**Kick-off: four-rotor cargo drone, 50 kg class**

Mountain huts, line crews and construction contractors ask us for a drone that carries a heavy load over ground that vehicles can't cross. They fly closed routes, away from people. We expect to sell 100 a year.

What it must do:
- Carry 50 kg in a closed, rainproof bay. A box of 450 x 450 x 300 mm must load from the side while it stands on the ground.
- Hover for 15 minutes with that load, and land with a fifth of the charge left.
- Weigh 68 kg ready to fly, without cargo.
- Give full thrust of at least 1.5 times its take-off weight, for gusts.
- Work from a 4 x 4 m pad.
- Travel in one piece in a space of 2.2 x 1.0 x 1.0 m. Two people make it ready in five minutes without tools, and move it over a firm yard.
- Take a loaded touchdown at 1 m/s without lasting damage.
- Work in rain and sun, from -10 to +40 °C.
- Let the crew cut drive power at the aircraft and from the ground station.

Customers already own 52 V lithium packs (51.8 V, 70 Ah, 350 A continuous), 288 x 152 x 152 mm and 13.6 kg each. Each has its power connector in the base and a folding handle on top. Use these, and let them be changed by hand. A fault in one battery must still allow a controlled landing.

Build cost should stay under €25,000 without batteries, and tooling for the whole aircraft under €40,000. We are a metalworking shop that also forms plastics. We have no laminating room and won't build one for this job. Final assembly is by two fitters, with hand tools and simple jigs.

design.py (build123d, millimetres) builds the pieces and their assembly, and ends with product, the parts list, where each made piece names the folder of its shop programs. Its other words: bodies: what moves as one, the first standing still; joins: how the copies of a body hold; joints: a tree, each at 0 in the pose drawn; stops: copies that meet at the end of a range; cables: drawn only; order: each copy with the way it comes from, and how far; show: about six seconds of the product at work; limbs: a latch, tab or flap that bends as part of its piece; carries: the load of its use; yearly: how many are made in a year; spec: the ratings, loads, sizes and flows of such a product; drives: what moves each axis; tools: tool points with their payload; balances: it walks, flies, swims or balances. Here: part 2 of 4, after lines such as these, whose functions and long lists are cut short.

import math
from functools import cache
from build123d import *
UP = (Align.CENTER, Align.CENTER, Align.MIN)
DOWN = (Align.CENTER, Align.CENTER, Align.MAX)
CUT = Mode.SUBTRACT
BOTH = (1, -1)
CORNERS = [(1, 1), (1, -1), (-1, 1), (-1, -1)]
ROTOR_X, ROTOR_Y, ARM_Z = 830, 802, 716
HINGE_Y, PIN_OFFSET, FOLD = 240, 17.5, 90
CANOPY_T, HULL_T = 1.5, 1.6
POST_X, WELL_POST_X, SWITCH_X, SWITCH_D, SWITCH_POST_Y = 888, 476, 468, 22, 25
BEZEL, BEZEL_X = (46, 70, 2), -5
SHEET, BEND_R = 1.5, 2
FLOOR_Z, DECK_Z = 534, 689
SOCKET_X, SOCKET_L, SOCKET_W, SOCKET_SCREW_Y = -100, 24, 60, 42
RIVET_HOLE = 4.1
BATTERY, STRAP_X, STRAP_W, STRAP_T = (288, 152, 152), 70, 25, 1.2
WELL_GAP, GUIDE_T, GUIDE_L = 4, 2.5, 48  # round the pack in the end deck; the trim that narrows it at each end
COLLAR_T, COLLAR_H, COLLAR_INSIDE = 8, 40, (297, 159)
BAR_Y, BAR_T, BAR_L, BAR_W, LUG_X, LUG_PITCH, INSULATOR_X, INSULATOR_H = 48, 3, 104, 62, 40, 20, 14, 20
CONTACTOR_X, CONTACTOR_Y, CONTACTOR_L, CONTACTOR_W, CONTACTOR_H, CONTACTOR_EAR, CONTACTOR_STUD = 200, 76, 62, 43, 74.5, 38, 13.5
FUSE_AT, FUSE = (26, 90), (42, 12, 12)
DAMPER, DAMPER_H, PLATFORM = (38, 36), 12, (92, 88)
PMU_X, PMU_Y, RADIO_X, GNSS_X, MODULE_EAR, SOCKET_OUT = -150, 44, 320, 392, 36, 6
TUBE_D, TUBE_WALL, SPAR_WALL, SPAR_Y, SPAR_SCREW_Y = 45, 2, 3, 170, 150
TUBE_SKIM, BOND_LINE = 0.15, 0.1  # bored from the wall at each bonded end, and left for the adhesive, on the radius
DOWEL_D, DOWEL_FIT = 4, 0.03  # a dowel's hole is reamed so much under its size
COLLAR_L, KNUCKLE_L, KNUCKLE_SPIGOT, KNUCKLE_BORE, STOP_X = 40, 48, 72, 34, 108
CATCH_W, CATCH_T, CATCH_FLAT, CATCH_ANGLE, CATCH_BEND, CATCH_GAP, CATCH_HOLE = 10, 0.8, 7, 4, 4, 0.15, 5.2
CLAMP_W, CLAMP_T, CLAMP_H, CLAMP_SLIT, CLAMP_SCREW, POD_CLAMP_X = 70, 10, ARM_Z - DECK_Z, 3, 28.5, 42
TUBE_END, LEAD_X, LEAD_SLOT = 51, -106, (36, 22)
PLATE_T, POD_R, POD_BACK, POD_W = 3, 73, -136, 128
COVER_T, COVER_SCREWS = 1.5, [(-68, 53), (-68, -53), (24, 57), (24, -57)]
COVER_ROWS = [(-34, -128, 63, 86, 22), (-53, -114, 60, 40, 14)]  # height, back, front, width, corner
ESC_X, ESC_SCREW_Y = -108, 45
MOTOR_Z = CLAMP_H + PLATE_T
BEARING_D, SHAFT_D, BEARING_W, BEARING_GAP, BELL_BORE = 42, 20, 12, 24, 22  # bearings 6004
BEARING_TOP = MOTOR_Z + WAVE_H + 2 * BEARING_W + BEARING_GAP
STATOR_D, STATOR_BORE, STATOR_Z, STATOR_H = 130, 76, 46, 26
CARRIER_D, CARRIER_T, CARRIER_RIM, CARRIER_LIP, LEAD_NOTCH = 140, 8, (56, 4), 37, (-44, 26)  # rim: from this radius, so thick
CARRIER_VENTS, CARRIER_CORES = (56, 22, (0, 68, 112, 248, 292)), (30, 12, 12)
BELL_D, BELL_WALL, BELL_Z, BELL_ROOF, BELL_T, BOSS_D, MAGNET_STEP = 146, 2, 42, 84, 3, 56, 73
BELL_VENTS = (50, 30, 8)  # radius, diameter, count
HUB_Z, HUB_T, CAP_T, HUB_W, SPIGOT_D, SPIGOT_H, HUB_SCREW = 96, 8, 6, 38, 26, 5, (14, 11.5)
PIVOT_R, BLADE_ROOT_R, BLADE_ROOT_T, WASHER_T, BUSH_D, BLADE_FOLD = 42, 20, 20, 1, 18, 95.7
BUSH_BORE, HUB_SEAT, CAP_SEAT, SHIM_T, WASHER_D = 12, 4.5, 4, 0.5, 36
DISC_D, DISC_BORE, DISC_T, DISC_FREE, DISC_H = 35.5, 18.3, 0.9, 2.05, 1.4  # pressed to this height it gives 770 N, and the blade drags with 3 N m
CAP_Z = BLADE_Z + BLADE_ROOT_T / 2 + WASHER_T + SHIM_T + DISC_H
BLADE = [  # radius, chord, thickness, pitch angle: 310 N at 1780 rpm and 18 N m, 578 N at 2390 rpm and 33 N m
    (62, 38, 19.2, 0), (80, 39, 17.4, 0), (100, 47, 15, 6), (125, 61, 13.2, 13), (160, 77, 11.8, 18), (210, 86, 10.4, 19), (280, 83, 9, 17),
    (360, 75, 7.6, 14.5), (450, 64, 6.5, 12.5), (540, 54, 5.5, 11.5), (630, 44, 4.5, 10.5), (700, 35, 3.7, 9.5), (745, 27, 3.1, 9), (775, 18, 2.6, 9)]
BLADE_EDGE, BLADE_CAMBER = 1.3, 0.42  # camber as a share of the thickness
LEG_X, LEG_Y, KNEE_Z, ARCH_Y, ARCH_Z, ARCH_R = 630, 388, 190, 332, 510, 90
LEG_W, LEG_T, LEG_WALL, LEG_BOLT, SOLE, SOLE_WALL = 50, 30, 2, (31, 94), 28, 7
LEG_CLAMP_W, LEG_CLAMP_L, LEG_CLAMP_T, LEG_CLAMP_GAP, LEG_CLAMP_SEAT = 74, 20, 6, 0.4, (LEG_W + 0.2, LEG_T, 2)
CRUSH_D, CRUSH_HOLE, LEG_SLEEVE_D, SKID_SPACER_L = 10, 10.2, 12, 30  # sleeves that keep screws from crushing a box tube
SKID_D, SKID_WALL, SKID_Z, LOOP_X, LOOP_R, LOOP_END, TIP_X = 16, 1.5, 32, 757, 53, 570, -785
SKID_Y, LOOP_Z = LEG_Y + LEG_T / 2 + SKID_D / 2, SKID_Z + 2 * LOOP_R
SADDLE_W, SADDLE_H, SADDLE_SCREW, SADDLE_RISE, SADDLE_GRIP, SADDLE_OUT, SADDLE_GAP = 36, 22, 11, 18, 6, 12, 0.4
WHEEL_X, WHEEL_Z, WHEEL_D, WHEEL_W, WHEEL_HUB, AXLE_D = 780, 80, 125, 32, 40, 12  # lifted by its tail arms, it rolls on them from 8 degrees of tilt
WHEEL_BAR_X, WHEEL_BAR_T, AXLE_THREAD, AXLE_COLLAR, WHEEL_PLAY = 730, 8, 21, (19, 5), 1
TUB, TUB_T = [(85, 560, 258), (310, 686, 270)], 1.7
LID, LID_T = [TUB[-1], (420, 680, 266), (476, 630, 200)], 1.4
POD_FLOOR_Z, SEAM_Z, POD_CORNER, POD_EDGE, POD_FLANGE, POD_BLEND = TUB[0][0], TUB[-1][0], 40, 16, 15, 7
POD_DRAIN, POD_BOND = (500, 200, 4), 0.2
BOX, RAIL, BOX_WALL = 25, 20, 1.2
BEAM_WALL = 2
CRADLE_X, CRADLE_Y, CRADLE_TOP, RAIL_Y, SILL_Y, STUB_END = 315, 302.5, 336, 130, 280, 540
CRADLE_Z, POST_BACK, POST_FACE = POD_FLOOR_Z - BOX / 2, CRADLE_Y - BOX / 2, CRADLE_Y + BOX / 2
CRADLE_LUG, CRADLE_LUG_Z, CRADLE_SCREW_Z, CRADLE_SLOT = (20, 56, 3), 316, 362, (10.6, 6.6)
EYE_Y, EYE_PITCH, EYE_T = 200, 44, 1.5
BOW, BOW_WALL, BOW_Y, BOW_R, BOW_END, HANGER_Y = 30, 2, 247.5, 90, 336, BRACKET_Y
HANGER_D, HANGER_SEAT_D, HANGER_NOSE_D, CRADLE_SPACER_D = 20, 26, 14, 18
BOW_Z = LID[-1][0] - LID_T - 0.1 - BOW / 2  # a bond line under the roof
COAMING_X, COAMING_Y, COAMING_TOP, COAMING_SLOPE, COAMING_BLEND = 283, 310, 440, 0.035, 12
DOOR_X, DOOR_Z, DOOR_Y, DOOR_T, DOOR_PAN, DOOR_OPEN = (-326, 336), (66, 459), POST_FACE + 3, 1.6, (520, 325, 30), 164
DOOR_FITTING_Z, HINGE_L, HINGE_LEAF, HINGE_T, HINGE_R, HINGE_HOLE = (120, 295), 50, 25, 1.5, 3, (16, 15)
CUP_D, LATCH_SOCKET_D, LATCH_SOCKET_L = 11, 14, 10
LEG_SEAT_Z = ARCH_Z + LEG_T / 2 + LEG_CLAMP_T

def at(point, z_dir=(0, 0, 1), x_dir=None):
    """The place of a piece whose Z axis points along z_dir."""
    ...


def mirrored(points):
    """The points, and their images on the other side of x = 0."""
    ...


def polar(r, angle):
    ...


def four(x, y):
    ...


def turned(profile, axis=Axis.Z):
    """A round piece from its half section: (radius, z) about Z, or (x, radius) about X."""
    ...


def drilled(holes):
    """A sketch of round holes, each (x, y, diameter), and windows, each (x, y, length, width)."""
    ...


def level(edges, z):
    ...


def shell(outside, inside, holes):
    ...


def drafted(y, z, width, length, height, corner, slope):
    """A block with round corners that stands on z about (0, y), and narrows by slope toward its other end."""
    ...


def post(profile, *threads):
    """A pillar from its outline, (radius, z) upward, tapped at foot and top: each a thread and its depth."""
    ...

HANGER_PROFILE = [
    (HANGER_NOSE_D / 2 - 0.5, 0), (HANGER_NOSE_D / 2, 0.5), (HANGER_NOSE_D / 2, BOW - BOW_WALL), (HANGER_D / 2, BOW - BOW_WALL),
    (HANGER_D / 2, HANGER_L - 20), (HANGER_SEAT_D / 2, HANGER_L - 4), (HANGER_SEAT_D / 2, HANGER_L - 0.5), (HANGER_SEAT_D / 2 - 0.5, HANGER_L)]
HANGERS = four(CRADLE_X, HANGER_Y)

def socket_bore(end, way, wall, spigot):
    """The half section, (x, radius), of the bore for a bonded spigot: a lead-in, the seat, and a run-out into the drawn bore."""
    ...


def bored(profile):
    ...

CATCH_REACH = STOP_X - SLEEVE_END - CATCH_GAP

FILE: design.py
def bent_strip(straight, radius, angle, beyond, thickness):
    """The section of a strip on y = 0 that comes along -X to the origin, bends toward +Y and runs on."""
    with BuildSketch() as strip:
        with BuildLine():
            run = Line((straight, thickness / 2), (0, thickness / 2))
            bend = JernArc(run @ 1, (-1, 0), radius + thickness / 2, -angle)
            Line(bend @ 1, bend @ 1 + (bend % 1) * beyond)
        trace(line_width=thickness)
    return strip.sketch


CATCH_LEAF = (CATCH_REACH - CATCH_FLAT - (CATCH_BEND + CATCH_T) * math.sin(math.radians(CATCH_ANGLE))) / math.cos(math.radians(CATCH_ANGLE))


def make_lock_catch():
    """Springs out behind the sleeve only when that is screwed home, and keeps it there until a thumb presses it down."""
    with BuildPart() as catch:
        extrude(Plane.XZ * Pos(-CATCH_FLAT, 0) * bent_strip(2 * CATCH_FLAT, CATCH_BEND, CATCH_ANGLE, CATCH_LEAF, CATCH_T), amount=CATCH_W / 2, both=True)
        Cylinder(CATCH_HOLE / 2, 2 * CATCH_T, mode=CUT)
    return catch.part


TUBE_START, TUBE_SCREW_X = HINGE_Y + KNUCKLE_L - ROTOR_Y, HINGE_Y + STOP_X - ROTOR_Y
TUBE_BORE = socket_bore(TUBE_START, 1, TUBE_WALL, KNUCKLE_SPIGOT)


def make_arm_tube():
    """Its screws lie on the neutral axis of lift."""
    with BuildPart() as tube:
        with BuildSketch(Plane.YZ.offset(TUBE_START)):
            Circle(TUBE_D / 2)
            Circle(TUBE_D / 2 - TUBE_WALL, mode=CUT)
        extrude(amount=TUBE_END - TUBE_START)
        add(bored(TUBE_BORE), mode=CUT)
        with BuildSketch():
            with Locations((LEAD_X, 0)):
                SlotOverall(*LEAD_SLOT)
        extrude(amount=TUBE_D, mode=CUT)
        extrude(Plane.XZ * drilled([(POD_CLAMP_X, 0, DOWEL_D + 0.1)]), amount=TUBE_D, mode=CUT)
        extrude(Plane.XZ * drilled([(TUBE_SCREW_X, 0, 5.5)]), amount=TUBE_D, both=True, mode=CUT)
    return tube.part


# ---------------------------------------------------------------- Motor pods

POD_SCREWS = four(POD_CLAMP_X, CLAMP_SCREW)


def pod_plan(inset=0):
    with BuildSketch() as plan:
        with Locations((POD_BACK / 2 + inset / 2, 0)):
            Rectangle(-POD_BACK - inset, POD_W - 2 * inset)
        Circle(POD_R - inset)
        fillet(plan.vertices().group_by(Axis.X)[0], 16 - inset)
    return plan.sketch


def make_pod_plate():
    """Carries the speed controller and the cover, and seats the bearings' wave washer."""
    with BuildPart() as plate:
        with BuildSketch(Plane.XY.offset(CLAMP_H)):
            add(pod_plan())
            add(drilled([
                (0, 0, CARRIER_LIP), (LEAD_X, 0, *LEAD_SLOT), (0, 46, 30, 34), (0, -46, 30, 34), (60, 0, 14, 34), (-64, 0, 22, 60), *[(ESC_X, s * 28, 36, 16) for s in BOTH],
                *[(*p, 5.5) for p in POD_SCREWS], *[(*p, 3) for p in COVER_SCREWS], *[(ESC_X, s * ESC_SCREW_Y, 3.4) for s in BOTH]]), mode=CUT)
        extrude(amount=PLATE_T)
    return plate.part


COVER_SEAT, FLUTE_R = 3, 3.6


@cache
def cover_body(wall=0):
    """The pod's cover as a solid, with a flute below each screw, or the room inside it."""
    rows = [(CLAMP_H, POD_BACK, POD_R, POD_W + 8, 50), (6, POD_BACK + 1, POD_R - 1, POD_W + 6, 48), *COVER_ROWS]
    with BuildPart() as body:
        for k, (z, back, front, width, corner) in enumerate(rows):
            with BuildSketch(Plane.XY.offset(z + (wall if k == len(rows) - 1 else wall / 2 if k == 2 else 0))) as section:
                with Locations(((back + front) / 2, 0)):
                    Rectangle(front - back - 2 * wall, width - (2.2 if k < 2 else 1.6) * wall)
                fillet(section.vertices().group_by(Axis.X)[-1], corner + (14 if k < 2 else 0) - wall)
                fillet(section.vertices().group_by(Axis.X)[0], 16 - wall if k < 3 else corner - wall)
        loft(ruled=True)
        for x, y in COVER_SCREWS:
            with BuildSketch(Plane.XY.offset(CLAMP_H if wall else CLAMP_H - COVER_SEAT)), Locations((x, y + math.copysign(10, y))):
                SlotCenterToCenter(20, 2 * (FLUTE_R + wall), rotation=90)
            extrude(amount=-60, taper=-1.5, mode=CUT)
    return body.part


def make_pod_cover():
    with BuildPart() as cover:
        add(cover_body())
        add(cover_body(COVER_T), mode=CUT)
        with Locations(*[(*p, CLAMP_H) for p in COVER_SCREWS]):
            Cylinder(1.75, 2 * COVER_SEAT + 1, mode=CUT)
        with BuildSketch(Plane.YZ.offset(POD_BACK - 1)):
            Circle(TUBE_D / 2 + 0.75)
            y, z = polar(TUBE_D / 2 + 0.75, -3)
            Polygon((-y, z), (y, z), (y + 2, z + 38), (-y - 2, z + 38), align=None)
        extrude(amount=16, mode=CUT)
        with Locations(*[(x, 0, COVER_ROWS[-1][0]) for x in (-90, 30)]):
            Cylinder(3, 10, mode=CUT)  # drains
    return cover.part


CARRIER_OUTSIDE = [
    (CARRIER_D / 2, MOTOR_Z), (CARRIER_D / 2, MOTOR_Z + CARRIER_RIM[1]), (CARRIER_RIM[0], MOTOR_Z + CARRIER_RIM[1]), (CARRIER_RIM[0], MOTOR_Z + CARRIER_T),
    (STATOR_BORE / 2 + 4, MOTOR_Z + CARRIER_T), (STATOR_BORE / 2 + 4, STATOR_Z),
    (STATOR_BORE / 2 - 0.02, STATOR_Z), (STATOR_BORE / 2 - 0.02, STATOR_Z + STATOR_H - 1), (STATOR_BORE / 2 - 1, STATOR_Z + STATOR_H),
    (BEARING_D / 2 + 3, STATOR_Z + STATOR_H), (BEARING_D / 2 + 3, BEARING_TOP + 2)]
HOUSING_R = BEARING_D / 2 + 0.01  # H7
CARRIER_VENT_AT = [polar(CARRIER_VENTS[0], a) for a in CARRIER_VENTS[2]]
CARRIER_CORE_AT = [polar(CARRIER_CORES[0], 360 * k / CARRIER_CORES[2]) for k in range(CARRIER_CORES[2])]
BELL_VENT_AT = [polar(BELL_VENTS[0], 360 * k / BELL_VENTS[2]) for k in range(BELL_VENTS[2])]  # two of them clear the blade nuts


def make_stator_carrier():
    """The upper bearing is bonded under a lip that takes the thrust. The lower one slides in the same bore, preloaded by a wave washer."""
    with BuildPart() as carrier:
        add(turned([*CARRIER_OUTSIDE, (CARRIER_LIP / 2, BEARING_TOP + 2), (CARRIER_LIP / 2, BEARING_TOP), (HOUSING_R, BEARING_TOP),
                    (HOUSING_R, MOTOR_Z + 0.5), (HOUSING_R + 0.5, MOTOR_Z)]))
        with BuildSketch(Plane.XY.offset(MOTOR_Z)):
            add(drilled([*[(*p, CARRIER_VENTS[1]) for p in CARRIER_VENT_AT], *[(*p, 5) for p in POD_SCREWS]]))
            with Locations((LEAD_NOTCH[0] - 20, 0)):
                RectangleRounded(40, LEAD_NOTCH[1], 6)
        extrude(amount=CARRIER_T, mode=CUT)
        with BuildSketch(), PolarLocations(0, CARRIER_CORES[2] // 2):
            SlotArc(Edge.make_circle(CARRIER_CORES[0], start_angle=0, end_angle=360 / CARRIER_CORES[2]), CARRIER_CORES[1])
        extrude(amount=BEARING_TOP, mode=CUT)
    return carrier.part


BELL_OUTSIDE = [
    (BELL_D / 2, BELL_Z), (BELL_D / 2, BELL_ROOF + BELL_T - 2), (BELL_D / 2 - 2, BELL_ROOF + BELL_T), (BOSS_D / 2 + 2, BELL_ROOF + BELL_T),
    (BOSS_D / 2, BELL_ROOF + BELL_T + 2), (BOSS_D / 2, HUB_Z)]
BELL_INSIDE = [
    (BELL_D / 2 - BELL_WALL + 0.5, BELL_Z), (BELL_D / 2 - BELL_WALL, BELL_Z + 0.5), (BELL_D / 2 - BELL_WALL, MAGNET_STEP), (BELL_D / 2 - BELL_WALL - 1.5, MAGNET_STEP),
    (BELL_D / 2 - BELL_WALL - 1.5, BELL_ROOF)]
BELL_SEAT = [(BELL_BORE / 2 + 0.5, HUB_Z), (BELL_BORE / 2, HUB_Z - 0.5), (BELL_BORE / 2, BELL_ROOF)]


def make_motor_bell():
    with BuildPart() as bell:
        add(turned([*BELL_OUTSIDE, *BELL_SEAT, *BELL_INSIDE[::-1]]))
        extrude(drilled([*[(*p, BELL_VENTS[1]) for p in BELL_VENT_AT], *[(*p, 5) for p in four(*HUB_SCREW)]]), amount=HUB_Z, mode=CUT)
    return bell.part


SHAFT_END, SHAFT_TOP, SHAFT_BORE, SHAFT_GROOVE = MOTOR_Z - 7, HUB_Z + SPIGOT_H, 14, (MOTOR_Z + 0.5, MOTOR_Z + 2.65, SHAFT_D / 2 - 0.8)  # from, to, radius
SHAFT_THREAD = [(SHAFT_D / 2 - 0.7, SHAFT_END), (SHAFT_D / 2, SHAFT_END + 0.7), (SHAFT_D / 2, SHAFT_GROOVE[0])]
SHAFT_SEATS = [  # k5 for the bearings, and 0.07 tight in the bell
    (SHAFT_D / 2 + 0.004, SHAFT_GROOVE[1]), (SHAFT_D / 2 + 0.004, BELL_ROOF + 0.5), (BELL_BORE / 2 + 0.035, BELL_ROOF + 2), (BELL_BORE / 2 + 0.035, HUB_Z),
    (SPIGOT_D / 2 - 0.02, HUB_Z), (SPIGOT_D / 2 - 0.02, SHAFT_TOP - 0.5)]


KEYWAY_W, KEYWAY_R = 5, 8.2


def make_motor_shaft():
    """Its head centres the hub and takes the lift. M20 x 1 at its foot for a KM4 nut, with a keyway for the MB4 washer."""
    start, end, r = SHAFT_GROOVE
    with BuildPart() as shaft:
        add(turned([(SHAFT_BORE / 2, SHAFT_END), *SHAFT_THREAD, (r, start), (r, end), *SHAFT_SEATS, (SPIGOT_D / 2 - 0.52, SHAFT_TOP), (SHAFT_BORE / 2, SHAFT_TOP)]))
        with BuildSketch(Plane.YZ.offset(KEYWAY_R)), Locations((0, MOTOR_Z - 5)):
            SlotCenterToCenter(10, KEYWAY_W, rotation=90)
        extrude(amount=SHAFT_D, mode=CUT)
    return shaft.part


def ring(outside, bore, length, edge=0):
    with BuildPart() as piece:
        Cylinder(outside / 2, length, align=UP)
        Cylinder(bore / 2, length, align=UP, mode=CUT)
        if edge:
            chamfer(piece.edges().filter_by(GeomType.CIRCLE), edge)
    return piece.part


INNER_SPACER = (25, SHAFT_D + 0.2, BEARING_GAP)  # outside, bore, length
BELL_SPACER = (25, SHAFT_D + 0.2, BELL_ROOF - BEARING_TOP)


def make_inner_spacer():
    return ring(*INNER_SPACER)


def make_bell_spacer():
    return ring(*BELL_SPACER)


# ---------------------------------------------------------------- Propellers

HUB_L, HUB_BLOCK, PIVOTS = 2 * PIVOT_R + HUB_W, 2 * (PIVOT_R - BLADE_ROOT_R - 2), mirrored([(PIVOT_R, 0)])
BUSH_Z = HUB_Z + HUB_T - HUB_SEAT
BUSH_R, BUSH_L, BUSH_EDGE = BUSH_D / 2 - 0.02, CAP_Z + CAP_SEAT - BUSH_Z, 0.4
BUSH_END = [(BUSH_R - BUSH_EDGE, 0), (BUSH_R, BUSH_EDGE)]


def make_blade_bush():
    """Has no shoulder, and is clamped between the floors of its seats.
    Full thrust pulls with 5.6 kN and prises with 80 N m, which put 5.7 kN on one end: 85 MPa of bending and 40 of shear, against a yield of 190."""
    return turned([(BUSH_BORE / 2, 0), *BUSH_END, *[(r, BUSH_L - z) for r, z in BUSH_END[::-1]], (BUSH_BORE / 2, BUSH_L)])


def make_propeller_hub():
    """The block in the middle spaces the cap and stops the folding blades."""
    with BuildPart() as hub:
        with BuildSketch(Plane.XY.offset(HUB_Z)):
            SlotOverall(HUB_L, HUB_W)
        extrude(amount=HUB_T)
        with Locations((0, 0, HUB_Z)):
            Box(HUB_BLOCK, HUB_W, CAP_Z - HUB_Z, align=UP)
        extrude(drilled([(0, 0, SPIGOT_D), *[(*p, 5.5) for p in four(*HUB_SCREW)], *[(*p, 6.6) for p in PIVOTS]]), amount=CAP_Z, mode=CUT)
        extrude(Plane.XY.offset(HUB_Z + HUB_T) * drilled([(*p, BUSH_D) for p in PIVOTS]), amount=-HUB_SEAT, mode=CUT)
    return hub.part


def make_hub_cap():
    with BuildPart() as cap:
        with BuildSketch(Plane.XY.offset(CAP_Z)):
            SlotOverall(HUB_L, HUB_W)
            add(drilled([*[(*p, 5.5) for p in four(*HUB_SCREW)], *[(*p, 6.6) for p in PIVOTS]]), mode=CUT)
        extrude(amount=CAP_T)
        extrude(Plane.XY.offset(CAP_Z) * drilled([(*p, BUSH_D) for p in PIVOTS]), amount=CAP_SEAT, mode=CUT)
    return cap.part


def aerofoil(radius, chord, thickness, angle, hand):
    """A blade's section, with its leading edge toward +Y for hand 1. Toward the root it turns symmetric and full."""
    slope, width, grown = math.tan(math.radians(angle)), chord * math.cos(math.radians(angle)), min(angle / 18, 1) if radius < 200 else 1
    shape = [(0, 0), (0.04, 0.45), (0.14, 0.82), (0.33, 1), (0.6, 0.8), (0.85, 0.36), (1, 0)]
    sides = []
    for side in BOTH:
        share = (thickness - BLADE_EDGE) * (0.5 + BLADE_CAMBER * side * grown)
        ys = [width * (0.5 - 0.1 * grown - u) for u, _ in shape]
        sides.append([Vector(radius - PIVOT_R, hand * y, y * slope + side * (BLADE_EDGE / 2 + share * v ** (0.5 + 0.5 * grown))) for y, (_, v) in zip(ys, shape)])
    upper, lower = sides
    spline = lambda points: Edge.make_spline(points, parameters=[math.sqrt(u + 0.01) for u, _ in shape])
    return Wire([spline(upper), Edge.make_line(upper[-1], lower[-1]), spline(lower), Edge.make_line(lower[0], upper[0])])


def blade(hand):
    """Bought from a propeller maker: pull and lift put 80 MPa on the edge of the eye, which needs continuous carbon fibre."""
    with BuildPart() as piece:
        for z in (-BLADE_ROOT_T / 2, 0, BLADE_ROOT_T / 2):
            r = BLADE_ROOT_R - abs(z) * math.tan(math.radians(2))
            with BuildSketch(Plane.XY.offset(z)) as root:
                with Locations((6, 0)):
                    Rectangle(2 * r + 12, 2 * r)
                fillet(root.vertices().group_by(Axis.X)[0], r - 0.5)
                fillet(root.vertices().group_by(Axis.X)[-1], r - 15)
        loft(ruled=True)
        add(Solid.make_loft([aerofoil(*row, hand) for row in BLADE]))
        Cylinder(BUSH_D / 2, 2 * BLADE_ROOT_T, mode=CUT)
    return piece.part


def make_blade_ccw():
    return blade(1)


def make_blade_cw():
    return blade(-1)


# ---------------------------------------------------------------- Landing gear

ARCH_PATH = [(-LEG_Y, SOLE), (-LEG_Y, KNEE_Z), (-ARCH_Y, ARCH_Z), (ARCH_Y, ARCH_Z), (LEG_Y, KNEE_Z), (LEG_Y, SOLE)]
BOW_PATH = [(-BOW_Y, BOW_END), (-BOW_Y, BOW_Z), (BOW_Y, BOW_Z), (BOW_Y, BOW_END)]
SADDLE_HOLES = [(s * SADDLE_SCREW, z) for s in BOTH for z in (SKID_Z + SADDLE_RISE, LOOP_Z - SADDLE_RISE)]  # x, z
BOX_INSIDE_R = 0.5


def box_tube(w, h, wall):
    with BuildSketch() as section:
        RectangleRounded(w, h, wall + BOX_INSIDE_R)
        RectangleRounded(w - 2 * wall, h - 2 * wall, BOX_INSIDE_R, mode=CUT)
    return section.sketch


def arch(path, radius, section):
    """A bent box tube in the YZ plane."""
    with BuildPart() as piece:
        with BuildLine(Plane.YZ) as line:
            FilletPolyline(*path, radius=radius)
        sweep(Pos(0, *path[0]) * section, line.wire())
    return piece.part


def make_leg_arch():
    """It is clamped to the frame, and has no hole where it bends most."""
    with BuildPart() as legs:
        add(arch(ARCH_PATH, ARCH_R, box_tube(LEG_W, LEG_T, LEG_WALL)))
        extrude(Plane.XZ * drilled([(*p, 5.5) for p in SADDLE_HOLES]), amount=LEG_Y + LEG_T, both=True, mode=CUT)
        extrude(Plane.XZ * drilled([(*p, CRUSH_HOLE) for p in SADDLE_HOLES]), amount=LEG_Y, both=True, mode=CUT)
    return legs.part


def make_leg_clamp():
    """Half of a split clamp. Both halves are bonded on the arch in a jig, which centres it; the screws squeeze the tube between them."""
    with BuildPart() as clamp:
        with BuildSketch(Plane.XZ):
            with Locations((0, LEG_CLAMP_GAP / 2)):
                Rectangle(LEG_CLAMP_W, LEG_SEAT_Z - ARCH_Z - LEG_CLAMP_GAP / 2, align=UP[1:])
            RectangleRounded(*LEG_CLAMP_SEAT, mode=CUT)
        extrude(amount=LEG_CLAMP_L / 2, both=True)
        extrude(drilled(mirrored([(LEG_BOLT[0], 0, 6.6)])), amount=LEG_T, mode=CUT)
    return clamp.part


LEG_SLEEVE = (LEG_SLEEVE_D, 6.5, FLOOR_Z - LEG_SEAT_Z)


def make_leg_sleeve():
    """Reaches through the hull, and stands a leg clamp off the frame."""
    return ring(*LEG_SLEEVE)


TIP_ANGLE, TIP_L = 70, 32


def make_skid():
    """Loops back beside the wheel at the nose, and turns up at the tail."""
    with BuildPart() as skid:
        with BuildLine(Plane.XZ):
            top = Line((LOOP_END, LOOP_Z), (LOOP_X, LOOP_Z))
            loop = ThreePointArc(top @ 1, (LOOP_X + LOOP_R, SKID_Z + LOOP_R), (LOOP_X, SKID_Z))
            runner = Line(loop @ 1, (TIP_X, SKID_Z))
            tip = JernArc(runner @ 1, (-1, 0), LOOP_R, -TIP_ANGLE)
            Line(tip @ 1, tip @ 1 + (tip % 1) * TIP_L)
        with BuildSketch(Plane((LOOP_END, 0, LOOP_Z), z_dir=(1, 0, 0))):
            Circle(SKID_D / 2)
            Circle(SKID_D / 2 - SKID_WALL, mode=CUT)
        sweep()
    return skid.part


def make_skid_clamp():
    """An extruded saddle about the skid's axis. It stands clear of its seat, so that the screws squeeze the tube."""
    face, back, top = SADDLE_GAP - SKID_D / 2, SADDLE_GRIP - SKID_D / 2, SADDLE_RISE + 9
    with BuildPart() as clamp:
        with BuildSketch(Plane.YZ) as section:
            Polygon((face, -SADDLE_H / 2), (SADDLE_OUT, -SADDLE_H / 2), (SADDLE_OUT, SADDLE_H / 2), (back, SADDLE_H / 2), (back, top), (face, top), align=None)
            fillet(section.vertices().group_by(Axis.X)[-1], 5)
            fillet(section.vertices().filter_by(lambda v: abs(v.X - back) < 0.01), 1.5)
            with Locations((-SKID_D / 2, 0)):
                SlotCenterToCenter(SKID_D, SKID_D, mode=CUT)
        extrude(amount=SADDLE_W / 2, both=True)
        extrude(Plane.XZ * drilled([(s * SADDLE_SCREW, SADDLE_RISE, 5.5) for s in BOTH]), amount=SKID_D, both=True, mode=CUT)
    return clamp.part


def foot_body():
    """The sole, with a plug for the leg."""
    with BuildPart() as body:
        add(drafted(0, 0, LEG_W + 2, LEG_T + 2, SOLE, 4, 1 / SOLE))
        add(drafted(0, SOLE, LEG_W - 2 * LEG_WALL, LEG_T - 2 * LEG_WALL, 12, 1.5, 0.01))
        chamfer(body.edges().group_by(Axis.Z)[-1], 1)
    return body.part


def make_foot():
    """Hollow, of 60 Shore A. Its walls fold and damp a hard landing; the skid clamps stand 21 above the ground."""
    hollow = drafted(0, 0, LEG_W + 2 - 2 * SOLE_WALL, LEG_T + 2 - 2 * SOLE_WALL, SOLE + 3, 4, 1 / SOLE)
    with BuildPart() as foot:
        add(foot_body())
        add(hollow.fillet(3, hollow.edges().group_by(Axis.Z)[-1]), mode=CUT)
    return foot.part


def make_wheel_bar():
    """Spans the skid's loop and carries the axle."""
    reach, middle = WHEEL_X - WHEEL_BAR_X, SKID_Z + LOOP_R
    with BuildPart() as bar:
        with BuildSketch(Plane.XZ):
            with Locations((0, middle)):
                RectangleRounded(SADDLE_W, 2 * LOOP_R + 14, 5)
            with Locations((reach / 2, WHEEL_Z)):
                SlotCenterToCenter(reach, 30)
            add(drilled([(reach, WHEEL_Z, 10.2), (0, middle + 20, 18), (0, WHEEL_Z, 14), *[(*p, 5) for p in SADDLE_HOLES]]), mode=CUT)
        extrude(amount=WHEEL_BAR_T / 2, both=True)
    return bar.part


AXLE_R, AXLE_GROOVE, AXLE_SHIM_T = AXLE_D / 2 - 0.05, (1.1, 5.75), 1  # groove for a DIN 471 circlip: width, radius
AXLE_CLIP = AXLE_COLLAR[1] + WHEEL_HUB + WHEEL_PLAY + AXLE_SHIM_T
AXLE_END = AXLE_CLIP + 3
AXLE_STUD = [(4, -AXLE_THREAD), (5, 1 - AXLE_THREAD), (5, 0)]
AXLE_JOURNAL = [(AXLE_R - 0.5, AXLE_END), (AXLE_R, AXLE_END - 0.5), (AXLE_R, AXLE_COLLAR[1])]


def make_wheel_axle():
    """Its hexagon collar is drawn against the wheel bar."""
    width, r = AXLE_GROOVE
    groove = [(AXLE_R, AXLE_CLIP), (r, AXLE_CLIP), (r, AXLE_CLIP + width), (AXLE_R, AXLE_CLIP + width)]
    with BuildPart() as axle:
        add(turned([(0, -AXLE_THREAD), *AXLE_STUD, AXLE_JOURNAL[-1], *groove, *AXLE_JOURNAL[1::-1], (0, AXLE_END)]))
        with BuildSketch():
            RegularPolygon(AXLE_COLLAR[0] / 2, 6, major_radius=False)
        extrude(amount=AXLE_COLLAR[1])
    return axle.part


# ---------------------------------------------------------------- Cargo pod

def lofted_box(rows, wall):
    """A tapering box with round corners, or the room inside it, which lies in and up by shares of the wall."""
    with BuildPart() as box:
        for z, x, y, in_x, in_y, rise in rows:
            with BuildSketch(Plane.XY.offset(z + rise * wall)):
                RectangleRounded(2 * (x - in_x * wall), 2 * (y - in_y * wall), POD_CORNER - wall)
        loft(ruled=True)
    return box.part


COAMING_END = COAMING_Y + 30  # formed shut, and trimmed open


def coaming(wall, height):
    """The block that stands out of the left flank, from the seam up or down."""
    return drafted(COAMING_END / 2, SEAM_Z, 2 * (COAMING_X - wall), COAMING_END - 2 * wall, height, POD_EDGE + 4 - wall, COAMING_SLOPE)


def round_coaming(body):
    """The edges along which the coaming leaves the flank."""
    return [e for e in body.edges() if all(abs((e @ t).X) < COAMING_X + 1 and LID[-1][2] + 20 < (e @ t).Y < TUB[-1][2] + 1 for t in (0, 1))
            and min(abs((e @ t).X) for t in (0, 1)) > COAMING_X - 30 and abs((e @ 0).Z - (e @ 1).Z) > 0.01]


def seam_plan(out):
    """The pod's outline at the seam, grown by so much."""
    with BuildSketch() as plan:
        RectangleRounded(2 * (TUB[-1][1] + out), 2 * (TUB[-1][2] + out), POD_CORNER + out)
        with Locations((0, COAMING_END / 2)):
            RectangleRounded(2 * (COAMING_X + out), COAMING_END + 2 * out, POD_EDGE + 4 + out)
        fillet(plan.vertices().filter_by(lambda v: abs(abs(v.X) - COAMING_X - out) < 0.01 and abs(v.Y - TUB[-1][2] - out) < 0.01), POD_BLEND)
    return plan.sketch


def flange_root(body, z):
    return next(face for face in body.faces() if abs(face.center().Z - z) < 0.01 and face.inner_wires()).inner_wires()[0].edges()


@cache
def tub_body(wall=0):
    """The tub as a solid that runs on above its flange, or the room inside it."""
    ledge = SEAM_Z - POD_BOND / 2 - TUB_T + wall
    with BuildPart() as body:
        add(lofted_box([(*TUB[0], 0.58, 0.95, 1), (*TUB[1], 1.14, 1, 0)], wall))
        add(coaming(wall, POD_FLOOR_Z + wall - SEAM_Z))
        fillet(round_coaming(body), COAMING_BLEND + wall)
        fillet(body.edges().group_by(Axis.Z)[0], POD_EDGE - wall)
        extrude(Plane.XY.offset(ledge) * seam_plan(POD_FLANGE + wall), amount=3)
        fillet(flange_root(body, ledge), POD_BLEND + wall)
    return body.part


@cache
def lid_body(wall=0):
    """The lid as a solid that runs on below its flange, or the room inside it."""
    ledge = SEAM_Z + POD_BOND / 2 + LID_T - wall
    box = lofted_box([(*LID[0], 1, 1, 0), (*LID[1], 0.97, 0.98, -0.44), (*LID[2], 0.44, 0.37, -1)], wall)
    box = box.fillet(POD_EDGE - wall, box.edges().group_by(Axis.Z)[-1])
    block = coaming(wall, COAMING_TOP - wall - SEAM_Z)
    with BuildPart() as body:
        add(box.fillet(26 - wall, level(box.edges(), LID[1][0] - 0.44 * wall)))
        add(block.fillet(POD_EDGE - wall, block.edges().group_by(Axis.Z)[-1]))
        fillet(round_coaming(body), COAMING_BLEND + wall)
        extrude(Plane.XY.offset(ledge) * seam_plan(POD_FLANGE + wall), amount=-3)
        fillet(flange_root(body, ledge), POD_BLEND + wall)
    return body.part


EYE_RIVET_Y = [s * EYE_Y + t * EYE_PITCH / 2 for s, t in CORNERS]
TUB_RIVETS = [(s * CRADLE_X, y) for s in BOTH for y in EYE_RIVET_Y]
TUB_HOLES = [(at((*p, POD_FLOOR_Z), (0, 0, -1)), d, 5) for points, d in ((TUB_RIVETS, 5.5), (four(*POD_DRAIN[:2]), POD_DRAIN[2])) for p in points]
LID_HOLES = [  # a bead of flexible sealant closes each round its post or spacer
    *[(Pos(*p, LID[-1][0]), HANGER_D + 3, 5) for p in HANGERS],
    *[(at((x, y * LID[0][2], CRADLE_SCREW_Z), (0, y, 0)), CRADLE_SPACER_D + 2, 5) for x, y in four(CRADLE_X, 1)]]


def pod_shell(body, wall, holes):
    with BuildPart() as piece:
        add(shell(body(), body(wall), holes))
        split(bisect_by=Plane.XZ.offset(-COAMING_Y))
    return piece.part


def make_cargo_tub():
    return pod_shell(tub_body, TUB_T, TUB_HOLES)


def make_cargo_lid():
    return pod_shell(lid_body, LID_T, LID_HOLES)


DOOR_MIDDLE, HINGE_AXIS = (POD_FLOOR_Z + COAMING_TOP) / 2, (-CRADLE_X - BOX / 2 - HINGE_R, DOOR_Y + DOOR_T + BOND_LINE + HINGE_R)  # the flaps are bedded on sealant
HINGE_RIVET_Z = [z + s * HINGE_HOLE[1] for z in DOOR_FITTING_Z for s in BOTH]
DOOR_HOLES = [
    (Pos(x, DOOR_MIDDLE - z, DOOR_T), d, 5) for x, heights, d in ((HINGE_AXIS[0] + HINGE_HOLE[0], HINGE_RIVET_Z, RIVET_HOLE), (CRADLE_X, DOOR_FITTING_Z, CUP_D)) for z in heights]


@cache
def door_body(wall=0):
    """The door as a solid that runs on beyond its flange, or the room outside its pan. It lies with its outside up."""
    length, height, depth = DOOR_PAN
    with BuildPart() as body:
        add(drafted(0, wall, length - 2 * wall, height - 2 * wall, -depth, 24 - wall, 0.1))
        fillet(body.edges().group_by(Axis.Z)[0], 8 - wall)
        with BuildSketch(Plane.XY.offset(wall)), Locations((sum(DOOR_X) / 2, DOOR_MIDDLE - sum(DOOR_Z) / 2)):
            RectangleRounded(DOOR_X[1] - DOOR_X[0] + 2 * wall, DOOR_Z[1] - DOOR_Z[0] + 2 * wall, 16)
        extrude(amount=3, taper=-3)
        fillet(flange_root(body, wall), POD_BLEND + wall)
    return body.part


def make_cargo_door():
    """Its pan stiffens it against the seal, and backs the coaming's edge."""
    return shell(door_body(), door_body(DOOR_T), DOOR_HOLES)


def make_lid_bow():
    """Takes the cargo's weight from the cradle to the hanger posts."""
    with BuildPart() as bow:
        add(arch(BOW_PATH, BOW_R, box_tube(BOW, BOW, BOW_WALL)))
        extrude(Plane.XZ * drilled([(0, CRADLE_SCREW_Z, 6.6)]), amount=CRADLE_Y, both=True, mode=CUT)
        extrude(drilled([(0, s * HANGER_Y, 6.6) for s in BOTH]), amount=FLOOR_Z, mode=CUT)
        with Locations(*[place for s in BOTH for place in (at((0, s * BOW_Y, CRADLE_SCREW_Z), (0, s, 0)), Pos(0, s * HANGER_Y, BOW_Z))]):
            Cylinder(HANGER_NOSE_D / 2 + 0.1, BOW, align=UP, mode=CUT)
    return bow.part


CRADLE_SPACER_Y = BOW_Y - BOW / 2 + BOW_WALL
CRADLE_SPACER_L, CRADLE_SPACER_THREAD = POST_BACK - CRADLE_LUG[2] - CRADLE_SPACER_Y, (6, 17)
CRADLE_SPACER_PROFILE = [*HANGER_PROFILE[:3], (CRADLE_SPACER_D / 2, BOW - BOW_WALL), (CRADLE_SPACER_D / 2, CRADLE_SPACER_L)]


def make_cradle_spacer():
    """Bears on both walls of the bow, and reaches through the lid to the cradle's lug."""
    return post(CRADLE_SPACER_PROFILE, CRADLE_SPACER_THREAD, CRADLE_SPACER_THREAD)


def make_cradle_lug():
    """Its slot takes up 2 each way of the weldment's length. The posts spring to the spacers by as much, with 100 N."""
    width, height, thickness = CRADLE_LUG
    with BuildPart() as lug:
        with BuildSketch():
            with Locations((0, CRADLE_LUG_Z + height / 2 - CRADLE_SCREW_Z)):
                RectangleRounded(width, height, 4)
            SlotOverall(*CRADLE_SLOT, mode=CUT)
        extrude(amount=thickness)
    return lug.part

def make_cradle_beam():
    with BuildPart() as beam:
        extrude(Plane.XZ * box_tube(BOX, BOX, BEAM_WALL), amount=CRADLE_Y + BOX, both=True)
        for s in BOTH:
            split(bisect_by=Plane((0, s * CRADLE_Y, 0), z_dir=(0, -s, -1)))
        with Locations(*[(0, y, BOX / 2) for y in EYE_RIVET_Y]):
            Cylinder(RIVET_HOLE / 2, 3 * BEAM_WALL, mode=CUT)
    return beam.part


CRADLE_POST_L = CRADLE_TOP - CRADLE_Z
HINGE_POST_HOLES = [((-BOX / 2, HINGE_AXIS[1] - HINGE_HOLE[0] - CRADLE_Y, z - CRADLE_Z), (1, 0, 0), RIVET_HOLE) for z in HINGE_RIVET_Z]  # place, way, diameter
LATCH_POST_HOLES = [((0, BOX / 2, z - CRADLE_Z), (0, -1, 0), LATCH_SOCKET_D) for z in DOOR_FITTING_Z]


def cradle_post(holes):
    with BuildPart() as upright:
        extrude(Plane.XY.offset(-BOX) * box_tube(BOX, BOX, BOX_WALL), amount=CRADLE_POST_L + BOX)
        split(bisect_by=Plane((0, 0, 0), z_dir=(0, 1, 1)))
        for point, along, d in holes:
            with Locations(at(point, along)):
                Cylinder(d / 2, 3 * BOX_WALL, mode=CUT)
    return upright.part


def make_cradle_post():
    return cradle_post([])


def make_hinge_post():
    return cradle_post(HINGE_POST_HOLES)


def make_latch_post():
    return cradle_post(LATCH_POST_HOLES)


RAIL_L = 2 * CRADLE_X - BOX


def make_cradle_rail():
    """One joins the right posts' tops. Three lie under the tub's floor and the door's sill."""
    with BuildPart() as rail:
        extrude(Plane.YZ * box_tube(RAIL, RAIL, BOX_WALL), amount=RAIL_L / 2, both=True)
        with Locations((0, 0, -RAIL / 2)):
            Cylinder(2, 3 * BOX_WALL, mode=CUT)  # vent
    return rail.part


STUB_FROM = CRADLE_X + BOX / 2


def make_cradle_stub():
    """Carries an end of the floor."""
    with BuildPart() as stub:
        extrude(Plane.YZ.offset(STUB_FROM) * box_tube(RAIL, RAIL, BOX_WALL), amount=STUB_END - STUB_FROM)
    return stub.part


# ---------------------------------------------------------------- Bought units

COIL_H, TEETH, AIR_GAP, MAGNET_H = 6, 36, 0.8, 28


def make_stator():
    """36 teeth with their coils; bonded on the carrier."""
    with BuildPart() as stator:
        with Locations((0, 0, STATOR_Z)):
            add(ring(STATOR_D, STATOR_BORE, STATOR_H, 0.5))
        with BuildSketch(Plane.XY.offset(STATOR_Z - COIL_H)):
            with PolarLocations(54, TEETH):
                Rectangle(16, 7)
        extrude(amount=STATOR_H + 2 * COIL_H)
    return stator.part


def make_magnet_ring():
    with BuildPart() as magnets:
        with Locations((0, 0, MAGNET_STEP - MAGNET_H)):
            add(ring(BELL_D - 2 * BELL_WALL - 0.06, STATOR_D + 2 * AIR_GAP, MAGNET_H, 0.5))
    return magnets.part


def make_bearing_inner():
    return ring(27, SHAFT_D, BEARING_W, 0.6)


def make_bearing_outer():
    r, w = BEARING_D / 2, BEARING_W
    return turned([(13.55, 0.3), (18, 0.3), (18, 0), (r - 0.6, 0), (r, 0.6), (r, w - 0.6), (r - 0.6, w), (18, w), (18, w - 0.3), (13.55, w - 0.3)])


def make_shaft_nut():
    with BuildPart() as nut:
        add(turned([(SHAFT_D / 2, 0), (16, 0), (16, 4.3), (13, 6), (SHAFT_D / 2, 6)]))
        with PolarLocations(16, 4):
            Box(4, 4, 14, mode=CUT)
    return nut.part


def make_tab_washer():
    """Its inner tab lies in the shaft's keyway, and one outer tab is bent down into a slot of the nut."""
    with BuildPart() as washer:
        add(turned([(SHAFT_D / 2 + 0.05, 0), (13, 0), (17.4, -2.05), (17.8, -1.15), (13.2, 1), (SHAFT_D / 2 + 0.05, 1)]))
        with PolarLocations(16.5, 11, start_angle=180 / 11):
            Box(6, 4.4, 8, mode=CUT)
        with Locations((16.5, 0)):
            Box(3, 6, 8, mode=CUT)
        with Locations((9.5, 0)):
            Box(2, 4, 1, align=UP)
        with Locations((14.6, 0)):
            Box(1, 3.6, 4, align=DOWN)
    return washer.part


def wave_washer(outside, bore, thickness, height):
    """Three waves, at their working height."""
    rise = (height - thickness) / 2
    edge = lambda d: Edge.make_spline([(*polar(d / 2, a), rise * (1 + math.cos(math.radians(3 * a)))) for a in range(0, 360, 10)], periodic=True)
    with BuildPart() as washer:
        extrude(Face.make_surface_from_curves(edge(bore), edge(outside)), amount=thickness, dir=(0, 0, 1))
    return washer.part


def make_disc_spring():
    """As pressed between the cap and the shim."""
    return turned([(DISC_D / 2, 0), (DISC_D / 2, DISC_T), (DISC_BORE / 2, DISC_H), (DISC_BORE / 2, DISC_H - DISC_T)])


def make_speed_controller():
    """Potted, with its fins in the downwash."""
    with BuildPart() as controller:
        with BuildSketch(Plane.XY.offset(MOTOR_Z)):
            RectangleRounded(52, 124, 12)
        extrude(amount=28)
        fillet(controller.edges().group_by(Axis.Z)[-1], 5)
        with Locations(*[(0, 8 * k, MOTOR_Z + 21) for k in range(-6, 7)]):
            Box(60, 5, 10, align=UP, mode=CUT)
        with Locations(*[(0, s * ESC_SCREW_Y, MOTOR_Z) for s in BOTH]):
            Cylinder(1.5, 8, align=UP, mode=CUT)
    return controller.part


SOCKET_FLANGE, SOCKET_PINS, SOCKET_BELOW, SOCKET_LEAD_IN = 8, 14, 22, 3
BAIL_D, BAIL_REACH, BAIL_Y, BAIL_LUG_Y = 8, 50, 64, 50
BAIL_Z = BATTERY[2] + BAIL_D / 2 + 0.2


def make_battery():
    """The well steers it to within 2 of the socket, and the plug's lead-in finds that from 5 away."""
    with BuildPart() as battery:
        with BuildSketch():
            RectangleRounded(*BATTERY[:2], 14)
        extrude(amount=BATTERY[2])
        chamfer(battery.edges().group_by(Axis.Z)[0], 4)
        chamfer(battery.edges().group_by(Axis.Z)[-1], 2)
        with Locations((SOCKET_X, 0, 0)):
            Box(SOCKET_L + 2, 2 * SOCKET_SCREW_Y + 18, SOCKET_FLANGE + 1, align=UP, mode=CUT)
            Box(SOCKET_L - 7.6, SOCKET_W - 7.6, SOCKET_FLANGE + SOCKET_PINS + 0.5, align=UP, mode=CUT)
        chamfer(battery.faces().filter_by(Axis.Z).group_by(Axis.Z)[1][0].inner_wires()[0].edges(), SOCKET_LEAD_IN)
        with Locations(*[at((0, s * BAIL_LUG_Y, BAIL_Z), (0, 1, 0)) for s in BOTH]):
            Cylinder(BAIL_D, BAIL_D)
            Cylinder(BAIL_D / 2 + 0.1, BAIL_D, mode=CUT)
        with Locations((0, 0, BATTERY[2])):
            Cylinder(10, 3)  # power button
            with Locations(*[(-30, 12 * k - 18) for k in range(4)]):
                Cylinder(3, 2, mode=CUT)  # charge lamps
    return battery.part


def make_battery_bail():
    """Folds flat between the straps. Turned up, it leaves a hand 120 x 50 over the pack's centre of mass."""
    side = [(0, BAIL_LUG_Y - BAIL_D / 2), (0, BAIL_Y), (BAIL_REACH, BAIL_Y)]
    with BuildPart() as bail:
        with BuildLine(Plane.XY.offset(BAIL_Z)):
            FilletPolyline(*[(x, s * y) for s in BOTH for x, y in side[::s]], radius=BAIL_D)
        with BuildSketch(Plane((*side[0], BAIL_Z), z_dir=(0, 1, 0))):
            Circle(BAIL_D / 2)
        sweep()
    return bail.part


def make_battery_strap():
    """Goes round the pack and through the tray, and is drawn tight in its cam buckle."""
    width, height = BATTERY[1], BATTERY[2] + SHEET
    with BuildPart() as strap:
        with BuildSketch(Plane.YZ), Locations((0, height / 2 - SHEET)):
            RectangleRounded(width + 2 * STRAP_T, height + 2 * STRAP_T, STRAP_T)
            Rectangle(width, height, mode=CUT)
        extrude(amount=STRAP_W / 2, both=True)
    return strap.part


def make_strap_buckle():
    with BuildPart() as buckle:
        with BuildSketch(Plane.XY.offset(BATTERY[2] + STRAP_T)):
            RectangleRounded(STRAP_W + 4, 40, 3)
        extrude(amount=8)
    return buckle.part


def make_well_guide():
    """Edge trim about the end deck's edge, which lies on x = 0."""
    with BuildPart() as guide:
        with BuildSketch(Plane.XZ) as section, Locations((-GUIDE_T, -SHEET / 2)):
            Rectangle(GUIDE_T + 8, SHEET + 3, align=(Align.MIN, Align.CENTER))
            fillet(section.vertices().group_by(Axis.X)[0], 2)
        extrude(amount=GUIDE_L / 2, both=True)
        Box(10, GUIDE_L, SHEET, align=(Align.MIN, Align.CENTER, Align.MAX), mode=CUT)
    return guide.part


def make_well_collar():
    """Sponge strip, bonded on the end deck round a well. The canopy's well wall slides into it, so that rain runs down past the pack to the drains."""
    length, width = COLLAR_INSIDE
    with BuildPart() as collar:
        with BuildSketch():
            RectangleRounded(length + 2 * COLLAR_T, width + 2 * COLLAR_T, 13 + COLLAR_T)
            RectangleRounded(length, width, 13, mode=CUT)
        extrude(amount=COLLAR_H)
        fillet(collar.edges().group_by(Axis.Z)[-1], COLLAR_T / 2 - 0.5)
        Box(length + 4 * COLLAR_T, GUIDE_L, 1.5, align=UP, mode=CUT)  # over the well guides
    return collar.part


def slot_trim(length, width, wall):
    """Edge trim, 1 thick, bonded round a slot in the top of a tube along X."""
    with BuildPart() as trim:
        with BuildSketch():
            SlotOverall(length + 6, width + 6)
        extrude(amount=TUBE_D)
        Cylinder(TUBE_D / 2, 2 * length, rotation=(0, 90, 0), mode=CUT)
        with BuildSketch():
            SlotOverall(length, width)
        extrude(amount=TUBE_D)
        with BuildSketch():
            SlotOverall(length - 2, width - 2)
        extrude(amount=TUBE_D, mode=CUT)
        Cylinder(TUBE_D / 2 + 1, 2 * length, rotation=(0, 90, 0), mode=Mode.INTERSECT)
        Cylinder(TUBE_D / 2 - wall - 1, 2 * length, rotation=(0, 90, 0), mode=CUT)
    return trim.part


SIGNAL_PLUG = (10, 20, 6)  # body diameter and length, nose diameter


def inline_plug(d, length, nose):
    """Its cable leaves along +Z. It is slim enough to be drawn through the hinge beside the other leads."""
    return turned([(0, -2 * nose), (nose / 2 - 1, -2 * nose), (nose / 2, 1 - 2 * nose), (nose / 2, 0), (d / 2, 0), (d / 2, length - 4), (d / 2 - 1.5, length), (0, length)])


def inline_socket(d, length, nose):
    return turned([(0, -length), (d / 2 - 1, -length), (d / 2 + 1, 4 - length), (d / 2 + 1, 0), (nose / 2, 0), (nose / 2, -2 * nose - 0.5), (0, -2 * nose - 0.5)])


def make_battery_socket():
    with BuildPart() as socket:
        Box(SOCKET_L, 2 * SOCKET_SCREW_Y + 16, SOCKET_FLANGE, align=UP)
        Box(SOCKET_L - 8, SOCKET_W - 8, SOCKET_FLANGE + SOCKET_PINS, align=UP)
        chamfer(socket.edges().group_by(Axis.Z)[-1], 2)
        Box(SOCKET_L - 2, SOCKET_W - 4, SOCKET_BELOW, align=DOWN)
        with Locations((0, SOCKET_SCREW_Y), (0, -SOCKET_SCREW_Y)):
            Cylinder(2.5, SOCKET_FLANGE, align=UP, mode=CUT)
    return socket.part


def make_contactor():
    with BuildPart() as contactor:
        with BuildSketch():
            SlotOverall(2 * CONTACTOR_EAR + 13, 16)
            add(drilled([(s * CONTACTOR_EAR, 0, 5.5) for s in BOTH]), mode=CUT)
        extrude(amount=4)
        with BuildSketch():
            RectangleRounded(CONTACTOR_L, CONTACTOR_W, 4)
        extrude(amount=CONTACTOR_H)
        with Locations(*[(s * CONTACTOR_STUD, 0, CONTACTOR_H) for s in BOTH]):
            Cylinder(3, 10, align=DOWN, mode=CUT)
    return contactor.part


def make_terminal_cap():
    """Clips over a contactor's terminals and their lugs."""
    with BuildPart() as cap:
        with BuildSketch(Plane.YZ.offset(-CONTACTOR_STUD - MAIN_LUG[3] - 5)) as section, Locations((0, CONTACTOR_H - 10)):
            Rectangle(CONTACTOR_W + 3, 25, align=UP[1:])
            fillet(section.vertices().group_by(Axis.Y)[-1], 2)
            Rectangle(CONTACTOR_W, 23.5, align=UP[1:], mode=CUT)
        extrude(amount=2 * (CONTACTOR_STUD + MAIN_LUG[3] + 5))
        with Locations((0, 0, CONTACTOR_H)):
            Box(2, CONTACTOR_W, 13.5, align=UP)  # barrier between the terminals
    return cap.part


def make_fuse_holder():
    with BuildPart() as holder:
        with BuildSketch(Plane.YZ) as section:
            Rectangle(*FUSE[1:], align=UP[1:])
            fillet(section.vertices().group_by(Axis.Y)[-1], 4)
        extrude(amount=FUSE[0] / 2, both=True)
    return holder.part


def threaded_pillar(d, height, thread, depth):
    with BuildPart() as pillar:
        Cylinder(d / 2, height, align=UP)
        Cylinder(thread / 2, depth, align=UP, mode=CUT)
        with Locations((0, 0, height)):
            Cylinder(thread / 2, depth, align=DOWN, mode=CUT)
    return pillar.part


def make_insulator():
    return threaded_pillar(20, INSULATOR_H, 6, 8)


def make_damper():
    """Four of these hollow balls carry 144 g at 16 Hz, and pass an eighth at most of the blades' 46 to 80 Hz."""
    with BuildPart() as damper:
        with Locations((0, 0, DAMPER_H / 2)):
            Sphere(DAMPER_H / 2 - 0.5)
        Cylinder(4, DAMPER_H, align=UP)
        Cylinder(1.5, 5, align=DOWN)
        with Locations((0, 0, DAMPER_H)):
            Cylinder(1.5, 5.5, align=DOWN, mode=CUT)
    return damper.part


ARM_LUG, MAIN_LUG, SENSE_LUG = (2, 12, 7.5, 24), (3, 16, 10.5, 32), (0.8, 12, 4, 20)  # palm thickness and width, tube, stud to end


def cable_lug(thickness, width, tube, end):
    with BuildPart() as lug:
        with BuildSketch():
            with Locations((3.5, 0)):
                SlotCenterToCenter(7, width)
            Circle(3.2, mode=CUT)
        extrude(amount=thickness)
        with BuildSketch(Plane.YZ.offset(10)):
            with Locations((0, tube / 2 + 0.1)):
                Circle(tube / 2)
        extrude(amount=end - 10)
    return lug.part


def with_sockets(case, sockets):
    """The case with a keyed socket at each of these places."""
    with BuildPart() as unit:
        add(case)
        with Locations(*sockets):
            Box(12, 8, 2 * SOCKET_OUT)
            with Locations((0, 4, SOCKET_OUT)):
                Box(2, 2, 2 * SOCKET_OUT - 1, mode=CUT)
    return unit.part


def socket_at(x, y, z, angle):
    """The place of a socket that faces so many degrees round from +X."""
    return Pos(x, y, z) * Rot(0, 0, angle + 90) * Rot(90, 0, 0)


def module(length, width, height, corner, sockets):
    """A cased module with an ear on each side."""
    with BuildPart() as case:
        with BuildSketch():
            RectangleRounded(length, width, corner)
        extrude(amount=height)
        fillet(case.edges().group_by(Axis.Z)[-1], 2)
        with BuildSketch():
            SlotOverall(2 * MODULE_EAR + 10, 12, rotation=90)
            add(drilled([(0, s * MODULE_EAR, 3.4) for s in BOTH]), mode=CUT)
        extrude(amount=3)
    return with_sockets(case.part, sockets.values())


PMU, RADIO, GNSS, FLIGHT = (84, 56, 24), (70, 56, 26), (58, 58, 18), (84, 54, 22)
PMU_SOCKETS = {"pack": socket_at(-PMU[0] / 2, 0, 12, 180), "12 V": socket_at(PMU[0] / 2, 0, 7, 0), "5 V": socket_at(PMU[0] / 2, 0, 17, 0)}
RADIO_SOCKETS = {
    **{name: socket_at(-RADIO[0] / 2, y, 13, 180) for name, y in (("12 V", -17), ("data", 0), ("camera", 17))},
    **{s: socket_at(20, s * RADIO[1] / 2, 18, 90 * s) for s in BOTH}}  # aerials
GNSS_SOCKETS = {s: socket_at(*polar(GNSS[0] / 2, -90 - 45 * s), 9, -90 - 45 * s) for s in BOTH}
FLIGHT_SOCKETS = {
    **{name: socket_at(FLIGHT[0] / 2, y, 12, 0) for name, y in (("signals", 16), ("radio", 0), ("switching", -16))},
    **{s: socket_at(-FLIGHT[0] / 2, s * 16, 12, 180) for s in BOTH}}


def make_power_module():
    return module(*PMU, 4, PMU_SOCKETS)


def make_radio():
    with BuildPart() as radio:
        add(module(*RADIO, 4, RADIO_SOCKETS))
        with Locations((0, 0, RADIO[2])):
            Cylinder(20, 4, align=DOWN, mode=CUT)
            Cylinder(7, 4, align=DOWN)
            with PolarLocations(0, 3):
                Box(41, 2, 4, align=DOWN)  # fan guard
    return radio.part


def make_gnss_receiver():
    return module(*GNSS, 28, GNSS_SOCKETS)


def make_flight_controller():
    with BuildPart() as controller:
        with BuildSketch():
            RectangleRounded(*FLIGHT[:2], 4)
        extrude(amount=FLIGHT[2])
        chamfer(controller.edges().group_by(Axis.Z)[-1], 1.5)
    return with_sockets(controller.part, FLIGHT_SOCKETS.values())


STOP_COLLAR, STOP_HEAD, STOP_RISE, STOP_TRAVEL, STOP_NECK, STOP_DEEP = (29.5, 5), (40, 8), 18, 5, 13, 47
STOP_PANEL, STOP_NUT, STOP_BLOCK, STOP_STEM = BEZEL[2] + CANOPY_T, (29, 6), (9.7, 38), (18, 16)
STOP_BLOCK_X, STOP_WIRE_Z = 5, 8 - STOP_DEEP


def make_stop_switch():
    """Pushed, it latches and opens both contactors' coil circuits; a twist releases it."""
    r, high, bore, floor = STOP_COLLAR[0] / 2, STOP_COLLAR[1], STOP_STEM[0] / 2 + 0.15, STOP_RISE - STOP_STEM[1] - STOP_TRAVEL
    return turned([(0, -STOP_NECK), (SWITCH_D / 2, -STOP_NECK), (SWITCH_D / 2, 0), (r, 0), (r, high), (bore, high), (bore, floor), (0, floor)])


def make_stop_knob():
    with BuildPart() as knob:
        with Locations((0, 0, STOP_RISE)):
            Cylinder(STOP_HEAD[0] / 2, STOP_HEAD[1], align=DOWN)
            fillet(knob.edges().group_by(Axis.Z)[-1], STOP_HEAD[1] / 2)
            Cylinder(STOP_STEM[0] / 2, STOP_STEM[1], align=DOWN)
    return knob.part


def make_switch_nut():
    with BuildPart() as nut:
        with BuildSketch(Plane.XY.offset(-STOP_PANEL)):
            Circle(STOP_NUT[0] / 2)
            with PolarLocations(STOP_NUT[0] / 2, 12):
                Circle(STOP_NUT[0] / 20, mode=CUT)
            Circle(SWITCH_D / 2, mode=CUT)
        extrude(amount=-STOP_NUT[1])
    return nut.part


def make_stop_contacts():
    width, length = STOP_BLOCK
    with BuildPart() as contacts:
        with BuildSketch(Plane.XY.offset(-STOP_NECK)):
            RectangleRounded(STOP_COLLAR[0], STOP_COLLAR[0], 2)
        extrude(amount=-6)
        with Locations(*mirrored([(STOP_BLOCK_X, 0, -STOP_DEEP)])):
            Box(width, length, STOP_DEEP - STOP_NECK - 6, align=UP)
        with Locations(*[(*p, STOP_WIRE_Z) for p in four(STOP_BLOCK_X, length / 2)]):
            Box(4.5, 12, 4.5, mode=CUT)  # a wire goes in at each end
        with Locations(*[(*p, -STOP_DEEP) for p in four(STOP_BLOCK_X, length / 2 - 5)]):
            Cylinder(3.25, 3, align=UP, mode=CUT)
            with Locations((0, 0, 1)):
                Cylinder(2.75, 2.4, align=UP)  # terminal screw
                Box(5.5, 1, 1.6, mode=CUT)
    return contacts.part


def grommet(hole, bore, flange):
    """Pushed in from one side, by its tapered lip."""
    with BuildPart() as piece:
        Cylinder(flange / 2, 2, align=UP)
        fillet(piece.edges().filter_by(GeomType.CIRCLE), 0.8)
        Cylinder(hole / 2, SHEET, align=DOWN)
        with Locations((0, 0, -SHEET)):
            Cone(hole / 2 - 0.5, hole / 2 + 0.8, 3, align=DOWN)
        Cylinder(bore / 2, 10, mode=CUT)
    return piece.part


def make_cable_gland():
    """M16 x 1.5."""
    with BuildPart() as gland:
        add(turned([(0, -8), (8, -8), (8, 0), (7.6, 0), (7.6, 5.5), (10.6, 5.5), (10.6, 19), (10.05, 20.1), (7.6, 25), (0, 25)]))
        with BuildSketch():
            RegularPolygon(9.5, 6, major_radius=False)
        extrude(amount=3.5)
        Cylinder(5, 60, mode=CUT)
    return gland.part


def make_cable_clip():
    with BuildPart() as clip:
        Box(14, 14, 1, align=UP)
        Box(8, 7, 6.5, align=UP)
        with Locations((0, 0, 3)):
            Cylinder(2, 10, rotation=(0, 90, 0), mode=CUT)
            Box(10, 3, 4, align=UP, mode=CUT)
    return clip.part


def make_aerial():
    """An elbow on an M8 stud; the rod points along +Y."""
    with BuildPart() as aerial:
        Cylinder(4, 9, align=DOWN)
        Cylinder(7, 40, align=UP)
        with Locations(at((0, -9, 33), (0, 1, 0))):
            add(turned([(0, 0), (7, 0), (8, 1), (8, 40), (7, 83), (5, 86), (0, 86)]))
    return aerial.part


def make_camera():
    """The pilot's camera, a ball on a stem with an M16 stud."""
    with BuildPart() as camera:
        add(turned([(0, 10), (8, 10), (8, 0), (30, 0), (30, -10), (24, -22), (18, -60), (0, -60)]))
        with Locations((0, 0, -88)):
            Sphere(38)
            with Locations(at((0, 0, 0), (3, 0, -1))):
                Cylinder(17, 40, align=UP)
                with Locations((0, 0, 37)):
                    Cylinder(13, 5, align=UP, mode=CUT)
    return camera.part


def make_wheel_centre():
    with BuildPart() as centre:
        with Locations((0, 0, WHEEL_HUB / 2)):
            Cylinder(49.5, WHEEL_W)
            Cylinder(45.5, WHEEL_W, mode=CUT)
            Cylinder(45.6, 4)
            with PolarLocations(30, 6):
                Box(32, 3.3, 24)
            Cylinder(15, WHEEL_HUB)
            Cylinder(AXLE_D / 2, WHEEL_HUB, mode=CUT)
    return centre.part


def make_wheel_tread():
    with BuildPart() as tread:
        with Locations((0, 0, WHEEL_HUB / 2)):
            Cylinder(WHEEL_D / 2, WHEEL_W)
            fillet(tread.edges().filter_by(GeomType.CIRCLE), 8)
            Cylinder(49.5, WHEEL_W, mode=CUT)
    return tread.part


def tube_plug(size, corner, wall, head, deep):
    """Drawn as knocked in, with its ribs bent back to the bore."""
    with BuildPart() as plug:
        with BuildSketch():
            RectangleRounded(size, size, corner) if corner else Circle(size / 2)
        extrude(amount=head)
        fillet(plug.edges().group_by(Axis.Z)[-1], 1.2)
        with BuildSketch():
            for inset, mode in ((wall, Mode.ADD), (wall + 1.5, CUT)):
                RectangleRounded(size - 2 * inset, size - 2 * inset, corner - wall, mode=mode) if corner else Circle(size / 2 - inset, mode=mode)
        extrude(amount=-deep)
    return plug.part


def doorway(out):
    """The coaming's outline as seen from the left, grown by so much."""
    side = [(COAMING_X - COAMING_SLOPE * abs(z - SEAM_Z) + out, z + rise * out) for z, rise in ((POD_FLOOR_Z, -1), (SEAM_Z, 0), (COAMING_TOP, 1))]
    with BuildSketch() as opening:
        Polygon(*side, *[(-x, z) for x, z in side[::-1]], align=None)
        fillet(opening.vertices().filter_by(lambda v: v.Y != SEAM_Z), POD_EDGE + out)
    return opening.sketch


def make_door_seal():
    """Edge trim on the coaming, notched at the seam. Its bulb is drawn as the door presses it, from 10 high to 6.5."""
    with BuildPart() as seal:
        for outside, inside, start, end in ((2, -4, COAMING_Y - 10, COAMING_Y + 1.5), (3.5, -5.5, COAMING_Y + 1.5, DOOR_Y + 0.3)):
            extrude(Plane.XZ.offset(-start) * (doorway(outside) - doorway(inside)), amount=end - start, dir=(0, 1, 0))
        add([make_cargo_tub(), make_cargo_lid()], mode=CUT)
    return seal.part
